Subject: Folding bookshelf for small flats

Hello,

We sell furniture to students and tenants who move every year or so. They ask for a bookshelf that they can fold flat, carry down the stairs and put away behind a door or beside a wardrobe. We would like you to design one with three shelves. We expect to sell 20,000 a year at a middle price.

It arrives ready built. The customer opens and folds it by hand, without tools, and nothing may come off that could get lost. Folded, it may be at most 70 mm thick. One person carries it, so please keep it under 12.5 kg.

Open, it has to stand under a window sill at 1,100 mm and in an alcove 800 mm wide, and come no more than 320 mm into the room. A4 magazines (210 x 297 mm) must stand upright on every shelf.

Each shelf carries 15 kg of books, evenly spread, and should not sag by more than 3 mm over the years. People will lean on it: a sideways push of 100 N at the top, on any upright, must not loosen it, fold it up or drop a shelf.

Any shelf that moves should need no more than 20 N at its front edge when empty. If it has to be held out of the way during folding, it should stay there by itself, as the customer needs both hands for the rest.

It lives in ordinary heated rooms, dry in winter and damp in summer, and must open and close properly all year. The colour is plain black, to go with our other furniture.

Materials, construction and suppliers are up to you.

Kind regards

The designer's answer:

**What folds and what carries**

The brief pulls two ways. Folded, everything must lie within 70 mm; open, three shelves must each carry 15 kg and the case must stand a 100 N push. A shelf of about 2.1 kg with its books weighs 171 N. Most of the design follows from where that load goes, and from what lies in front of what when the case is shut.

**Sides that fold in one piece**

A side can fold in the middle, like a concertina, or swing inward whole. Even at the brief's limits, 320 mm deep and 800 mm wide, a whole side is shorter than half the width. A centre fold would add hinges and a weak line for nothing. I make each side a ladder frame that swings 90 degrees in front of the rear frame. It reaches 250 mm from its hinge axis, and the two axes are 658 mm apart, so the folded sides never meet.

**Shelves that lift**

Loose shelves would be the simplest, but they get lost. The shelves therefore stay on pivots at the back and swing up or down. A shelf that drops needs a latch under load, and the bottom one, with its pivot 158 mm above the floor and its nose 249 mm in front of it, would hit the floor. A shelf that lifts is seated by its own books.

Raised, its top face rests on a rear rail 0.4 degrees past upright. Two polyurethane bushes with a 5.9 mm bore grip its 6 mm steel pins and keep it there.

The pitch is 323 mm, which leaves 305 mm between 18 mm boards. The lowest shelf is high enough for the lower hinges to fit beneath it.

**Sixty-one millimetres of layers**

From the back, the folded pack is 1 mm of set-back, an 18 mm rail, 1 mm of air, an 18 mm shelf, 5 mm of air and an 18 mm side: 61 mm. With 22 mm timber the same stack is 73 mm, which is too thick. The lower limit comes from the posts: a pivot bore 14 mm deep leaves 4 mm of wood in 18 mm. So all the timber is 18 mm.

**Ash or chipboard**

Taken as a beam of 258 x 18 mm over 660 mm, an ash shelf at 12 GPa sags 5 x 150 x 660³ / (384 x 12,000 x 125,400) = 0.4 mm. Chipboard at about 2.2 GPa starts at 2 mm, and creep can double that, past the limit. Chipboard also holds screws poorly in a post 40 mm wide. I choose solid ash, painted black, with edge-glued panels for the shelves.

**The front corners**

The pivots carry the back of each shelf. The front needs a support on the swinging side. A wooden batten could carry the corner, and with a little clearance it would fold in below the raised shelf, but it does nothing to stop the side from spreading.

I use a small steel clip at each front corner: a leg screwed to the front stile, a ledge that reaches 8.5 mm under the shelf, and an upturned lip in a groove in the shelf's underside. Each clip takes 171 x 120 / 239 / 2 = 43 N. Its round lower end sits in a housing 1 mm deep, so the wood carries this load and the screw only holds the clip in.

The lip matters when someone pushes a front leg outward. Without it, the hinge seam closes and becomes a fulcrum: 100 N at 250 mm, against about 19 mm from seam to hinge pin, gives 1,300 N on the hinges. The lip meets its groove wall after 1 mm, well before that. Pushed inward, the side meets the ends of the shelves after 2 mm.

Shared by three clips, the push is about 100 x 250 / 228 / 3 = 37 N a lip. With the shelf load, the leg at its screw hole sees (37 x 24 + 43 x 10.25) / 11.5 = 116 MPa. But a push at the top lands mostly on the top clip, and a clip that took all 110 N would see 268 MPa. Mild steel yields at 235 MPa and would bend, so the clips are S355MC, which yields at 355 MPa.

A side left at its outer stop stands 4.7 mm too far out at the clip. A 45 degree ramp at the groove's mouth catches the lip up to 6 mm out, so pressing the shelf down draws the side in.

When the sides fold, the clips would strike the raised shelves. Two pockets, 12.2 mm deep, under each shelf's back edge take them.

**The hinge line**

Two steel butt hinges a side sit on the inner faces, below the top and bottom shelves, where no shelf swings past. The seam is 0.4 mm, for paint and swelling. Open, both legs of a side stand on the floor, so the hinges carry hardly any of the books.

**A rear frame without a back**

Three rails, 18 x 37 mm, hold the rear stiles apart, stop the raised shelves and keep books from sliding out behind. They also resist the sideways push: 100 N x 0.965 m over six joints is 16 Nm each. Each joint has a 5 x 60 screw and an 8 mm dowel, 19 mm apart. At one end of a rail the screw pulls at 27.5 mm from the far edge, so it sees about 580 N. At the other end the joint opens at the dowel, which pulls at 28.5 mm and sees about 560 N, held by glue over 14 mm in the stile. Wooden buttons cover the screw heads.

**Making 20,000 a year**

Stiles and rails start as planed strip of one thickness. Stiles are sawn, routed from both faces and bored; rails are sawn and bored in their ends, and the top rails are also routed. One 12 mm radius serves the stile tops, top rails, front edges and shelf noses. Shelves are routed from glued panels, with round-cornered grooves and pockets that a cutter can leave. At 120,000 a year the clips pay for a progressive die, which asks for one thickness and a hole clear of the bends; they are then tumbled and painted.

Hinges, pins, bushes, screws, dowels and buttons are catalogue parts, and the bores follow their sizes.

**Putting it together**

The side frames are dowelled and glued first. Pins are pressed into the shelves and bushes into the rear stiles. The rear rails go on the left stile, then the shelves, then the right stile, which traps the pins. Rail screws and buttons follow. Last come the side frames, the hinges and the clips.

**Check against the brief**

- Open size: met, 965 high (limit 1,100), 710 wide over the buttons (800) and 290 mm deep (320). The top shelf rises to 1,053 mm when it is lifted, still under the sill.
- Folded thickness: met, 61 mm without the straps. They and their buckles must stay within the other 9 mm, which is still to be checked.
- Mass: met, about 11 kg against 12.5 (15.4 litres of ash at 0.69 kg/l, plus 0.3 kg of fittings), before paint and straps. Their weight has to be added, and kept within the other 1.5 kg.
- A4 upright: met, with 305 mm clear and 302.5 mm under the clip ledges for 297 mm, and shelves 258 mm deep for 210 mm.
- Sag: met, 0.4 mm against 3 mm, and under 1 mm if creep doubles it.
- No tools, nothing loose, black: met for opening and folding. The wall plates need tools in each home, and can get lost in a move. That goes against the brief and is unsettled: the buyer must be asked whether such plates are allowed.
- Sideways push: not met, as the empty case tips at 39 N; also to be tested, at the rail joints and for the sharing between clips.
- Lifting force: to be tested. The weight asks 21 x 120 / 249 = 10 N, and I estimate 5 N more for the bushes.
- Raised shelves staying up: to be tested on aged bushes.
- Damp and dry seasons: to be tested. The lip has 1.7 mm each way before it touches a rounded corner of the groove, or nearly 3 points of timber moisture. Beyond that the corner nudges the side inward.
- Price: not costed.

Some weak spots remain. Empty and unanchored, the case tips forward at about 108 x 160 / 964 = 18 N on the top rail, and sideways at about 108 x 350 / 965 = 39 N, well below the 100 N push. I have designed no wall anchor. Two captive straps on the top rear rail must hook to plates screwed to the wall of each home, and stop the case tipping either way. Their strength, with a child climbing, has to be worked out and tested. Nothing latches the folded pack, which must be leaned on a wall. A captive strap between the rear stiles, across the folded sides, must keep it shut on the stairs and in store. It crosses them almost flat, so 5 mm of slack would let their front edges swing out about 30 mm. Its tension and its buckle have to be worked out. Each clip has a single screw, and the rail screws sit 10 mm from the stile's back edge. Pull tests must show that the clips hold and the stiles don't split. The glued rear frame means that a damaged shelf can't be replaced.

**Not yet safe to stand or carry**

The model below has no straps yet, neither to the wall nor round the folded pack. Both hold up its release.

design.py (build123d, millimetres) builds the pieces and their assembly, and ends with product, the parts list, where each made piece names the folder of its shop programs. Its other words: bodies: what moves as one, the first standing still; joins: how the copies of a body hold; joints: a tree, each at 0 in the pose drawn; stops: copies that meet at the end of a range; order: each copy with the way it comes from, and how far; show: about six seconds of the product at work; carries: the load of its use; yearly: how many are made in a year; spec: the ratings, loads, sizes and flows of such a product.

FILE: design.py
"""Three-tier folding bookshelf. x runs from front to back; +y is the user's left."""
from math import atan, degrees

from build123d import *


WOOD = "ash"
CLIP_STEEL = "steel S355MC"
LEFT, RIGHT = SIDES = (1, -1)

# Frames
HEIGHT, WIDTH, DEPTH = 965, 700, 290
THICK = 18  # all timber
STILE_W, RAIL_H = 40, 37
EASE, CORNER_R, CROWN_R = 1.5, 3, 12
INSIDE = WIDTH / 2 - THICK
SEAM = 0.4  # between hinge stile and rear stile: room for paint and swelling
REAR_X = DEPTH - STILE_W
SIDE_W = REAR_X - SEAM
SIDE_RAIL_L = SIDE_W - 2 * STILE_W
REAR_RAIL_X = 280

# Heights of the middles of shelves and rails
FIRST_TIER, TIER_PITCH = 158, 323
SIDE_RAIL_RISE, REAR_RAIL_RISE, TOP_RAIL_DROP = 3, 120, 1.5
SHELF_Z = [FIRST_TIER + i * TIER_PITCH for i in range(3)]
SIDE_RAIL_Z = [z + SIDE_RAIL_RISE for z in SHELF_Z]
REAR_RAIL_Z = [z + REAR_RAIL_RISE for z in SHELF_Z]
TOP_RAIL_Z = HEIGHT - TOP_RAIL_DROP - RAIL_H / 2

# Frame joints
DOWEL_D, DOWEL_L, DOWEL_DEPTH = 8, 30, 16  # fluted dowels 8 x 30
GLUE_PLAY = 0.05  # dowels are drawn plain; their flutes crush in the holes
DOWEL_PAIR = (-8, 8)  # from the middle of a side rail
REAR_DOWEL_UP, REAR_DOWEL_IN = 10, 14  # above the middle of a rear rail, and into the stile
STILE_DOWEL_DEPTH, RAIL_DOWEL_DEPTH = REAR_DOWEL_IN + 1, DOWEL_L - REAR_DOWEL_IN + 1
RAIL_SCREW_UP = -9  # under each button
SIDE_DOWEL_Z = [z + dz for z in SIDE_RAIL_Z + [TOP_RAIL_Z] for dz in DOWEL_PAIR]
REAR_DOWEL_Z = [z + REAR_DOWEL_UP for z in REAR_RAIL_Z]
RAIL_SCREW_Z = [z + RAIL_SCREW_UP for z in REAR_RAIL_Z]
RAIL_SCREW, RAIL_CLEAR_D, RAIL_HEAD_D = (5, 60), 5.5, 10  # countersunk wood screw
RAIL_PILOT_D, RAIL_PILOT_DEPTH = 3.5, 49
BUTTON_D, BUTTON_H, BUTTON_RIM = 14, 5, 1  # stock mushroom plug for a 10 mm bore
PLUG_D, PLUG_L, PLUG_DEPTH, PLUG_LEAD = 10, 5, 6, 0.5  # button shank and its bore

# Shelves
SHELF_W, SHELF_GAP = 258, 2
NOSE_DROP = 11.5  # the nose has the crowns' radius, centred so far under the top: one cutter pass
SHELF_L = 2 * (INSIDE - SHELF_GAP)
PIVOT_X = 261
SHELF_BACK = THICK / 2  # edges, from the pivot
SHELF_FRONT = SHELF_BACK - SHELF_W
PIN_D, PIN_L = 6, 35  # stock pin; its knurled half keeps it from turning in the shelf
PIN_SEAT_D, PIN_SEAT_DEPTH = 5.9, 20  # tight in the shelf, and captive between two blind holes

# Stock polyurethane bushes grip the pins, so that a raised shelf stays up; their flanges space the shelf
BUSH_BORE, BUSH_D, BUSH_L = 5.9, 10, 12
FLANGE_D, FLANGE_T = 14, 1.5
BUSH_SEAT_D, BUSH_SEAT_DEPTH = 9.8, 14

# Shelf clips
CLIP_X, CLIP_W, CLIP_T, CLIP_BEND_R = 22, 18, 2.5, 2
CLIP_DROP, CLIP_TAIL, CLIP_HOLE_D = 16, 12, 4.2  # screw below the ledge, round end below the screw
CLIP_REACH, LEDGE_REACH, CLIP_CORNER_R = 18, 11.5, 1.5  # ledge under the shelf
HOUSING_L, HOUSING_W, HOUSING_DEPTH = 36, CLIP_W + 0.4, 1  # keys the clip to the stile and bears its round end
HOUSING_UP = HOUSING_L / 2 - CLIP_TAIL
CLIP_Y = INSIDE + HOUSING_DEPTH
LIP_W, LIP_H, LIP_PLAY = 6, 8, 1  # upturned lip that keeps the side from spreading
GROOVE_L, GROOVE_W, GROOVE_DEPTH, GROOVE_R = 11, 8, 9, 3  # takes the lip and lets the board swell
GROOVE_LEAD = 5  # ramp at 45 degrees that draws a side in from its outer stop
GROOVE_X = CLIP_X - PIVOT_X
GROOVE_Y = CLIP_Y - CLIP_REACH + CLIP_T + LIP_PLAY - GROOVE_W / 2
CLIP_SCREW_Z = [z - THICK / 2 - CLIP_DROP for z in SHELF_Z]
SCREW, SCREW_HEAD_D = (3.5, 16), 7  # countersunk wood screw of clips and hinges
PILOT_D, PILOT_DEPTH, PILOT_MOUTH_D = 2.5, 15.5, 5

# Stock butt hinges, under the top and bottom shelves where no shelf swings past
HINGE_L, HINGE_W, HINGE_T = 38, 34, 1.2
KNUCKLE_D, HINGE_PIN_D = 5.6, 3
HINGE_HOLE_D, HINGE_HOLE_X, HINGE_HOLE_Z = 4.3, 11.5, (-12, 12)
HINGE_DROP = 47
HINGE_X, HINGE_Y = REAR_X - SEAM / 2, INSIDE - KNUCKLE_D / 2
HINGE_PILOT_X = HINGE_HOLE_X - SEAM / 2  # from the edges at the seam
HINGE_Z = [z - HINGE_DROP for z in SHELF_Z[::2]]
HINGE_SCREW_Z = [z + dz for z in HINGE_Z for dz in HINGE_HOLE_Z]

# Recesses under the back of a shelf take the clips of the folded sides
RECESS_L, RECESS_W, RECESS_DEPTH, RECESS_R = 28, 10, 12.2, 3
RECESS_Y = HINGE_Y - (HINGE_X - CLIP_X)

# A raised shelf stops on its rear rail, just past upright; a folded side, with its clips in the recesses
RAISED = 90 + degrees(atan((REAR_RAIL_X - PIVOT_X - THICK) / (REAR_RAIL_RISE + RAIL_H / 2 - EASE)))
FOLDED = 90
SPREAD = -degrees(atan(SEAM / (KNUCKLE_D / 2 + THICK - EASE)))  # an open side, just past square, where the seam closes

ON_BASE = (Align.CENTER, Align.MIN)


def facing(origin, way):
    """A place whose z points along y, one way or the other, with its y upward."""
    return Plane(origin, x_dir=(-way, 0, 0), z_dir=(0, way, 0)).location


def on_stile(way, x, heights):
    """Hole places on one broad face of a stile."""
    return [facing((x, way * THICK / 2, z), way) for z in heights]


def crowned(height):
    """Section of a strip standing on edge, with its top crowned."""
    with BuildSketch() as section:
        Rectangle(THICK, height - CROWN_R, align=ON_BASE)
        with Locations((0, height - CROWN_R)):
            Circle(CROWN_R)
        Rectangle(THICK, height + 1, align=ON_BASE, mode=Mode.INTERSECT)
    return section.sketch


def stile_blank():
    """A stile with a crowned top; origin at the front of the foot."""
    with BuildPart() as stile:
        with BuildSketch():
            RectangleRounded(STILE_W, THICK, EASE, align=(Align.MIN, Align.CENTER))
        extrude(amount=HEIGHT)
        with BuildSketch(Plane.XZ) as outline:
            Rectangle(STILE_W, HEIGHT, align=Align.MIN)
            fillet(outline.vertices().group_by(Axis.Y)[-1], CORNER_R)
        extrude(amount=THICK, both=True, mode=Mode.INTERSECT)
        with BuildSketch(Plane.YZ):
            add(crowned(HEIGHT))
        extrude(amount=STILE_W, mode=Mode.INTERSECT)
    return stile.part


def dowel_places(x):
    """Dowel holes down one edge of a side frame's stile."""
    return [Location((x, 0, z), (0, 90, 0)) for z in SIDE_DOWEL_Z]


def make_front_stile(side):
    with BuildPart() as stile:
        add(stile_blank())
        with BuildSketch(Location((STILE_W, 0, 0), (0, 0, 90))):
            add(crowned(STILE_W))
        extrude(amount=HEIGHT, mode=Mode.INTERSECT)
        with BuildSketch(*on_stile(-side, CLIP_X, CLIP_SCREW_Z)):
            with Locations((0, HOUSING_UP)):
                SlotOverall(HOUSING_L, HOUSING_W, rotation=90)
        extrude(amount=-HOUSING_DEPTH, mode=Mode.SUBTRACT)
        with Locations(*on_stile(-side, CLIP_X, CLIP_SCREW_Z)):
            Hole(PILOT_D / 2, PILOT_DEPTH)
        with Locations(*dowel_places(STILE_W)):
            Hole(DOWEL_D / 2, DOWEL_DEPTH)
    return stile.part


def make_hinge_stile(side):
    with BuildPart() as stile:
        add(stile_blank())
        with Locations(*on_stile(-side, STILE_W - HINGE_PILOT_X, HINGE_SCREW_Z)):
            CounterSinkHole(PILOT_D / 2, PILOT_MOUTH_D / 2, PILOT_DEPTH, 90)
        with Locations(*dowel_places(0)):
            Hole(DOWEL_D / 2, DOWEL_DEPTH)
    return stile.part


def make_rear_stile(side):
    rail_x = REAR_RAIL_X - REAR_X
    with BuildPart() as stile:
        add(stile_blank())
        with Locations(*on_stile(-side, HINGE_PILOT_X, HINGE_SCREW_Z)):
            CounterSinkHole(PILOT_D / 2, PILOT_MOUTH_D / 2, PILOT_DEPTH, 90)
        with Locations(*on_stile(-side, PIVOT_X - REAR_X, SHELF_Z)):
            Hole(BUSH_SEAT_D / 2, BUSH_SEAT_DEPTH)
        with Locations(*on_stile(-side, rail_x, REAR_DOWEL_Z)):
            Hole(DOWEL_D / 2, STILE_DOWEL_DEPTH)
        with Locations(*on_stile(side, rail_x, RAIL_SCREW_Z)):
            Hole(PLUG_D / 2, PLUG_DEPTH)
            with Locations((0, 0, -PLUG_DEPTH)):
                CounterSinkHole(RAIL_CLEAR_D / 2, RAIL_HEAD_D / 2, THICK, 90)
    return stile.part


def dowelled_rail(section):
    """A side frame's rail along x, with two dowel holes in each end."""
    with BuildPart() as rail:
        with BuildSketch(Plane.YZ):
            add(section)
        extrude(amount=SIDE_RAIL_L / 2, both=True)
        with Locations(*[Plane.YZ.offset(end * SIDE_RAIL_L / 2) for end in (-1, 1)]):
            with Locations(*[(0, dz) for dz in DOWEL_PAIR]):
                Hole(DOWEL_D / 2, DOWEL_DEPTH)
    return rail.part


def make_side_rail():
    with BuildSketch() as section:
        RectangleRounded(THICK, RAIL_H, EASE)
    return dowelled_rail(section.sketch)


def make_top_rail():
    with BuildSketch() as section:
        with Locations((0, -RAIL_H / 2)):
            add(crowned(RAIL_H))
        fillet(section.vertices().group_by(Axis.Y)[0], EASE)
    return dowelled_rail(section.sketch)


def make_rear_rail():
    with BuildPart() as rail:
        with BuildSketch(Plane.XZ):
            RectangleRounded(THICK, RAIL_H, EASE)
        extrude(amount=INSIDE, both=True)
        with Locations(*[facing((0, side * INSIDE, 0), side) for side in SIDES]):
            with Locations((0, REAR_DOWEL_UP)):
                Hole(DOWEL_D / 2, RAIL_DOWEL_DEPTH)
            with Locations((0, RAIL_SCREW_UP)):
                Hole(RAIL_PILOT_D / 2, RAIL_PILOT_DEPTH)
    return rail.part


def make_shelf():
    """Grain along y; origin on the pivot axis."""
    # A panel of edge-glued strips, drawn as one board
    with BuildPart() as shelf:
        with BuildSketch(Plane.XZ) as section:
            with Locations((SHELF_FRONT + CROWN_R, THICK / 2 - NOSE_DROP)):
                Circle(CROWN_R)
                Rectangle(2 * CROWN_R, THICK, align=(Align.CENTER, Align.MAX))
                Rectangle(SHELF_W, 2 * CROWN_R, align=(Align.MIN, Align.CENTER))
            with Locations((SHELF_BACK - SHELF_W / 2, 0)):
                RectangleRounded(SHELF_W, THICK, EASE, mode=Mode.INTERSECT)
        extrude(amount=SHELF_L / 2, both=True)
        with BuildSketch(Plane.YZ):
            RectangleRounded(SHELF_L, THICK, EASE)
        extrude(amount=SHELF_W, both=True, mode=Mode.INTERSECT)
        underside = Plane.XY.offset(-THICK / 2)
        for side in SIDES:
            for depth, lead in ((0, GROOVE_LEAD), (GROOVE_LEAD, 0), (GROOVE_DEPTH, 0)):
                with BuildSketch(underside.offset(depth)):
                    with Locations((GROOVE_X, side * (GROOVE_Y + lead / 2))):
                        RectangleRounded(GROOVE_L, GROOVE_W + lead, GROOVE_R)
            loft(ruled=True, mode=Mode.SUBTRACT)
        with BuildSketch(underside):
            with Locations(*[(SHELF_BACK, side * RECESS_Y) for side in SIDES]):
                RectangleRounded(2 * RECESS_W, RECESS_L, RECESS_R)
        extrude(amount=RECESS_DEPTH, mode=Mode.SUBTRACT)
        with Locations(*[facing((0, side * SHELF_L / 2, 0), side) for side in SIDES]):
            Hole(PIN_SEAT_D / 2, PIN_SEAT_DEPTH)
    return shelf.part


def make_shelf_clip():
    """Origin under the screw, on the floor of the stile's housing; y is up and z points under the shelf."""
    lip_top = CLIP_DROP + LIP_H
    with BuildPart() as clip:
        with BuildSketch(Plane.YZ) as section:
            with Locations((-CLIP_TAIL, 0)):
                Rectangle(CLIP_TAIL + CLIP_DROP, CLIP_T, align=Align.MIN)
            with Locations((CLIP_DROP - CLIP_T, 0)):
                Rectangle(CLIP_T, CLIP_REACH, align=Align.MIN)
            with Locations((CLIP_DROP, CLIP_REACH - CLIP_T)):
                Rectangle(LIP_H, CLIP_T, align=Align.MIN)
            _, under, over, _ = (corners.sort_by(Axis.Y) for corners in section.vertices().group_by(Axis.X))
            fillet([under[0], over[1]], CLIP_BEND_R)
            fillet([section.vertices().sort_by_distance(v)[0] for v in (under[1], over[0])], CLIP_BEND_R + CLIP_T)
        extrude(amount=CLIP_W / 2, both=True)
        with BuildSketch(Plane.XZ) as plan:
            Rectangle(CLIP_W, LEDGE_REACH, align=ON_BASE)
            Rectangle(LIP_W, CLIP_REACH, align=ON_BASE)
            fillet(plan.vertices().group_by(Axis.Y)[1], CLIP_CORNER_R)
        extrude(amount=lip_top, both=True, mode=Mode.INTERSECT)
        fillet(clip.edges().filter_by(Axis.Z).group_by(Axis.Y)[-1], CLIP_CORNER_R)
        with BuildSketch():
            with Locations((0, CLIP_W / 2 - CLIP_TAIL)):
                Circle(CLIP_W / 2)
                Rectangle(CLIP_W, CLIP_TAIL + lip_top, align=ON_BASE)
        extrude(amount=CLIP_REACH, mode=Mode.INTERSECT)
        with Locations((0, 0, CLIP_T)):
            CounterSinkHole(CLIP_HOLE_D / 2, SCREW_HEAD_D / 2, CLIP_T, 90)
    return clip.part


def make_button():
    """Domed cap over a rail screw; z = 0 under its head."""
    shank = (PLUG_D - GLUE_PLAY) / 2
    with BuildPart() as button:
        with BuildSketch(Plane.XZ):
            with BuildLine():
                Polyline((0, BUTTON_H), (0, -PLUG_L), (shank, -PLUG_L), (shank, 0),
                         (BUTTON_D / 2, 0), (BUTTON_D / 2, BUTTON_RIM))
                TangentArc((0, BUTTON_H), (BUTTON_D / 2, BUTTON_RIM), tangent=(1, 0))
            make_face()
        revolve(axis=Axis.Z)
        chamfer(button.faces().sort_by(Axis.Z)[0].edges(), PLUG_LEAD)
    return button.part


def make_hinge_leaf(way):
    """The fixed leaf (way 1) with the pin and the end knuckles, or the moving leaf (-1); pin along y."""
    middle, play = HINGE_L / 3, 0.1
    knuckle = Plane.XZ.shift_origin((0, 0, KNUCKLE_D / 2))
    with BuildPart() as leaf:
        with BuildSketch(Plane.XZ):
            with Locations((way * HINGE_W / 4, HINGE_T / 2)):
                Rectangle(HINGE_W / 2, HINGE_T)
            with Locations((0, KNUCKLE_D / 2)):
                Circle(KNUCKLE_D / 2)
        extrude(amount=HINGE_L / 2, both=True)
        with Locations(*[knuckle.offset(y) for y in ([0] if way > 0 else [-middle, middle])]):
            Box(KNUCKLE_D + 4 * play, KNUCKLE_D + 4 * play, middle + play, mode=Mode.SUBTRACT)
        with Locations(knuckle):
            if way > 0:
                Cylinder(HINGE_PIN_D / 2, HINGE_L)
            else:
                Hole((HINGE_PIN_D + play) / 2)
        with Locations(*[(way * HINGE_HOLE_X, y, HINGE_T) for y in HINGE_HOLE_Z]):
            CounterSinkHole(HINGE_HOLE_D / 2, SCREW_HEAD_D / 2, HINGE_T, 90)
    return leaf.part


def make_wood_screw(d, length):
    """Countersunk, with a cross recess."""
    with BuildPart() as screw:
        with BuildSketch(Plane.XZ):
            Polygon((0, 0), (0, -length), (0.04 * d, -length), (d / 2, 1.2 * d - length),
                    (d / 2, -d / 2), (d, 0), align=None)
        revolve(axis=Axis.Z)
        with BuildSketch():
            Rectangle(d, d / 4)
            Rectangle(d / 4, d)
        extrude(amount=-d / 3, mode=Mode.SUBTRACT)
    return screw.part


def make_pin(d, length):
    with BuildPart() as pin:
        with BuildSketch():
            Circle(d / 2)
        extrude(amount=length)
        chamfer(pin.edges().filter_by(GeomType.CIRCLE), d / 10)
    return pin.part


def make_friction_bush():
    """z = 0 under its flange."""
    with BuildPart() as bush:
        with BuildSketch():
            Circle(BUSH_D / 2)
        extrude(amount=BUSH_L)
        with BuildSketch():
            Circle(FLANGE_D / 2)
        extrude(amount=-FLANGE_T)
        Hole(BUSH_BORE / 2)
    return bush.part


if __name__ == "__main__":
    side_rail, top_rail, rear_rail = make_side_rail(), make_top_rail(), make_rear_rail()
    shelf, clip, button = make_shelf(), make_shelf_clip(), make_button()
    fixed_leaf, moving_leaf = make_hinge_leaf(1), make_hinge_leaf(-1)
    dowel, pin, bush = make_pin(DOWEL_D - GLUE_PLAY, DOWEL_L), make_pin(PIN_D, PIN_L), make_friction_bush()
    screw, rail_screw = make_wood_screw(*SCREW), make_wood_screw(*RAIL_SCREW)

    frame_y = INSIDE + THICK / 2
    hinges = [Plane((HINGE_X, s * INSIDE, z), x_dir=(1, 0, 0), z_dir=(0, -s, 0)).location for s in SIDES for z in HINGE_Z]
    hinge_holes = [Pos(way * HINGE_HOLE_X, y, HINGE_T) for way in (1, -1) for y in HINGE_HOLE_Z]
    clips = [facing((CLIP_X, s * CLIP_Y, z), -s) for s in SIDES for z in CLIP_SCREW_Z]
    pivots = [facing((PIVOT_X, s * SHELF_L / 2, z), s) for z in SHELF_Z for s in SIDES]
    buttons = [facing((REAR_RAIL_X, s * WIDTH / 2, z), s) for s in SIDES for z in RAIL_SCREW_Z]
    rear_dowels = [facing((REAR_RAIL_X, s * (INSIDE + REAR_DOWEL_IN), z), -s) for s in SIDES for z in REAR_DOWEL_Z]
    side_dowels = [Pos(-DOWEL_L / 2, s * frame_y, 0) * place
                   for s in SIDES for x in (SIDE_W - STILE_W, STILE_W) for place in dowel_places(x)]

    assembly = Compound(children=[
        Location((REAR_X, frame_y, 0)) * make_rear_stile(LEFT),  # Left rear stile-1
        Location((REAR_X, -frame_y, 0)) * make_rear_stile(RIGHT),  # Right rear stile-1
        Location((SIDE_W - STILE_W, frame_y, 0)) * make_hinge_stile(LEFT),  # Left hinge stile-1
        Location((SIDE_W - STILE_W, -frame_y, 0)) * make_hinge_stile(RIGHT),  # Right hinge stile-1
        Location((0, frame_y, 0)) * make_front_stile(LEFT),  # Left front stile-1
        Location((0, -frame_y, 0)) * make_front_stile(RIGHT),  # Right front stile-1
        *[Location((SIDE_W / 2, s * frame_y, TOP_RAIL_Z)) * top_rail for s in SIDES],  # Top rail
        *[Location((SIDE_W / 2, s * frame_y, z)) * side_rail for s in SIDES for z in SIDE_RAIL_Z],  # Side rail
        *[Location((REAR_RAIL_X, 0, z)) * rear_rail for z in REAR_RAIL_Z],  # Rear rail
        *[Location((PIVOT_X, 0, z)) * shelf for z in SHELF_Z],  # Shelf
        *[place * clip for place in clips],  # Shelf clip
        *[place * button for place in buttons],  # Button
        *[place * dowel for place in side_dowels + rear_dowels],  # Dowel
        *[place * Pos(0, 0, -PIN_SEAT_DEPTH) * pin for place in pivots],  # Pivot pin
        *[place * Pos(0, 0, SHELF_GAP) * bush for place in pivots],  # Friction bush
        *[place * fixed_leaf for place in hinges],  # Hinge fixed leaf
        *[place * moving_leaf for place in hinges],  # Hinge moving leaf
        *[place * hole * screw for place in hinges for hole in hinge_holes],  # Hinge screw
        *[place * Pos(0, 0, CLIP_T) * screw for place in clips],  # Clip screw
        *[place * Pos(0, 0, -PLUG_DEPTH) * rail_screw for place in buttons],  # Rail screw
    ])


def lot(piece, size, index=0):
    """Names of one lot of a piece's copies: lot("Dowel", 2, 1) is Dowel-3 and Dowel-4."""
    return [f"{piece}-{size * index + n + 1}" for n in range(size)]


def put(copies, way, travel=60):
    return {"put": copies, "from": way, "travel": travel}


FORWARD = [-1, 0, 0]
REAR_DOWELS = {LEFT: ["Dowel-33", "Dowel-34", "Dowel-35"], RIGHT: ["Dowel-36", "Dowel-37", "Dowel-38"]}
BUSHES = {LEFT: lot("Friction bush", 6)[::2], RIGHT: lot("Friction bush", 6)[1::2]}
TIERS = ["bottom shelf", "middle shelf", "top shelf"]
bodies, joins, joints, stops, groups, fitting = {"rear frame": []}, [], [], [], [], []

for i, tier in enumerate(TIERS):
    board, pins = f"Shelf-{i + 1}", lot("Pivot pin", 2, i)
    bodies[tier] = [board, *pins]
    joins += [[copy, board, "press"] for copy in pins]
    joints.append({"name": tier, "type": "hinge", "on": "rear frame", "moves": tier,
                   "at": [PIVOT_X, 0, SHELF_Z[i]], "axis": [0, 1, 0], "range": [0, RAISED],
                   "holds_by": [BUSHES[LEFT][i], pins[0]]})  # holds it raised; lowered, it settles on its clips
    stops += [{"joint": tier, "at": 0, "between": [board, f"Shelf clip-{i + 1}"]},
              {"joint": tier, "at": RAISED, "between": [board, f"Rear rail-{i + 1}"]}]
    groups.append({"group": tier, "steps": [
        {"put": [board]}, *[put([copy], [0, s, 0]) for copy, s in zip(pins, SIDES)]]})

for i, (hand, s) in enumerate(zip(("Left", "Right"), SIDES)):
    name, inward, outward = f"{hand.lower()} side", [0, -s, 0], [0, s, 0]
    front, hinged, rear = (f"{hand} {kind} stile-1" for kind in ("front", "hinge", "rear"))
    rails = lot("Side rail", 3, i) + lot("Top rail", 1, i)
    bodies[name] = [front, hinged, *rails, *lot("Dowel", 16, i), *lot("Shelf clip", 3, i), *lot("Clip screw", 3, i),
                    *lot("Hinge moving leaf", 2, i), *lot("Hinge screw", 2, 4 * i + 1), *lot("Hinge screw", 2, 4 * i + 3)]
    for stile, dowels in ((hinged, lot("Dowel", 8, 2 * i)), (front, lot("Dowel", 8, 2 * i + 1))):
        # The rails' shoulders are glued too; only the dowels are counted on
        joins += [[copy, part, "glue"] for n, copy in enumerate(dowels) for part in (stile, rails[n // 2])]
    for copy, rail, cap in zip(REAR_DOWELS[s], lot("Rear rail", 3), lot("Button", 3, i)):
        joins += [[copy, rear, "glue"], [copy, rail, "glue"], [cap, rear, "glue"]]
    joins += [[copy, rear, "press"] for copy in BUSHES[s]]
    joints.append({"name": name, "type": "hinge", "on": "rear frame", "moves": name, "at": [HINGE_X, s * HINGE_Y, HINGE_Z[0]],
                   "axis": [0, 0, s], "range": [SPREAD, FOLDED], "after": dict.fromkeys(TIERS, RAISED)})
    stops += [{"joint": name, "at": SPREAD, "between": [hinged, rear]},
              {"joint": name, "at": FOLDED, "between": [f"Shelf clip-{3 * i + 1}", "Shelf-1"]}]
    groups.append({"group": name, "steps": [
        {"put": [hinged]}, put(lot("Dowel", 8, 2 * i), FORWARD), put(rails, FORWARD),
        put(lot("Dowel", 8, 2 * i + 1), FORWARD), put([front], FORWARD)]})
    groups.append({"group": f"{hand.lower()} bushed stile", "steps": [{"put": [rear]}, put(BUSHES[s], inward)]})
    fitting += [put([f"@{name}"], outward),
                put(lot("Hinge fixed leaf", 2, i) + lot("Hinge moving leaf", 2, i), inward),
                put(lot("Hinge screw", 8, i), inward),
                {"put": lot("Shelf clip", 3, i), "path": [[0, -s * 2 * HOUSING_DEPTH, 0], [0, 0, -2 * LIP_H], [-60, 0, 0]]},
                put(lot("Clip screw", 3, i), inward)]

WOODEN = ["Left rear stile", "Right rear stile", "Left hinge stile", "Right hinge stile", "Left front stile",
          "Right front stile", "Top rail", "Side rail", "Rear rail", "Shelf"]
HINGE = {"bought": f"butt hinge {HINGE_L} x {HINGE_W} x {HINGE_T}", "material": "steel DC01", "finish": "blackened steel"}

product = {
    "name": "Folding bookshelf",
    "yearly": 20000,
    "pieces": {
        **{name: {"folder": name.lower().replace(" ", "_"), "material": WOOD, "finish": "black paint"} for name in WOODEN},
        "Shelf clip": {"folder": "shelf_clip", "material": CLIP_STEEL, "finish": "black paint"},
        "Dowel": {"bought": f"fluted wooden dowel {DOWEL_D} x {DOWEL_L}", "material": "beech", "finish": "beech"},
        "Pivot pin": {"bought": f"half-length knurled pin {PIN_D} x {PIN_L}", "material": "cold-heading steel C10C",
                      "finish": "zinc steel"},  # drawn plain
        "Friction bush": {"bought": f"flanged polyurethane bush for a {PIN_D} mm pin, 80 Shore A", "material": "TPU",
                          "finish": "black rubber"},
        "Button": {"bought": f"wooden mushroom plug for a {PLUG_D} mm bore", "material": "beech", "finish": "black paint"},
        "Hinge fixed leaf": HINGE,
        "Hinge moving leaf": HINGE,
        "Hinge screw": {"bought": "WOOD %gx%g" % SCREW, "finish": "blackened steel"},
        "Clip screw": {"bought": "WOOD %gx%g" % SCREW, "finish": "blackened steel"},
        "Rail screw": {"bought": "WOOD %gx%g" % RAIL_SCREW},
    },
    "bodies": bodies,
    "joins": joins,
    "joints": joints,
    "stops": stops,
    "order": [
        *groups,
        {"put": ["@left bushed stile"]},
        put(REAR_DOWELS[LEFT], [0, RIGHT, 0]),
        put(lot("Rear rail", 3), [0, RIGHT, 0]),
        put(REAR_DOWELS[RIGHT], [0, RIGHT, 0]),
        *[put([f"@{tier}"], [0, RIGHT, 0]) for tier in TIERS],
        put(["@right bushed stile"], [0, RIGHT, 0]),
        *[put(lot(piece, 3, i), [0, s, 0]) for piece in ("Rail screw", "Button") for i, s in enumerate(SIDES)],
        *fitting,
    ],
    "show": [
        {"move": dict.fromkeys(TIERS, RAISED), "seconds": 1.5},
        {"move": {"left side": FOLDED, "right side": FOLDED}, "seconds": 1.5},
        {"move": {"left side": 0, "right side": 0}, "seconds": 1.5},
        {"move": dict.fromkeys(TIERS, 0), "seconds": 1.5},
    ],
    "carries": [{"on": [board], "newtons": 150} for board in lot("Shelf", 3)],  # 15 kg of books a shelf
    "spec": {"size": [DEPTH, WIDTH + 2 * BUTTON_H, HEIGHT], "grams": 11000},  # width over the buttons; greatest mass
}
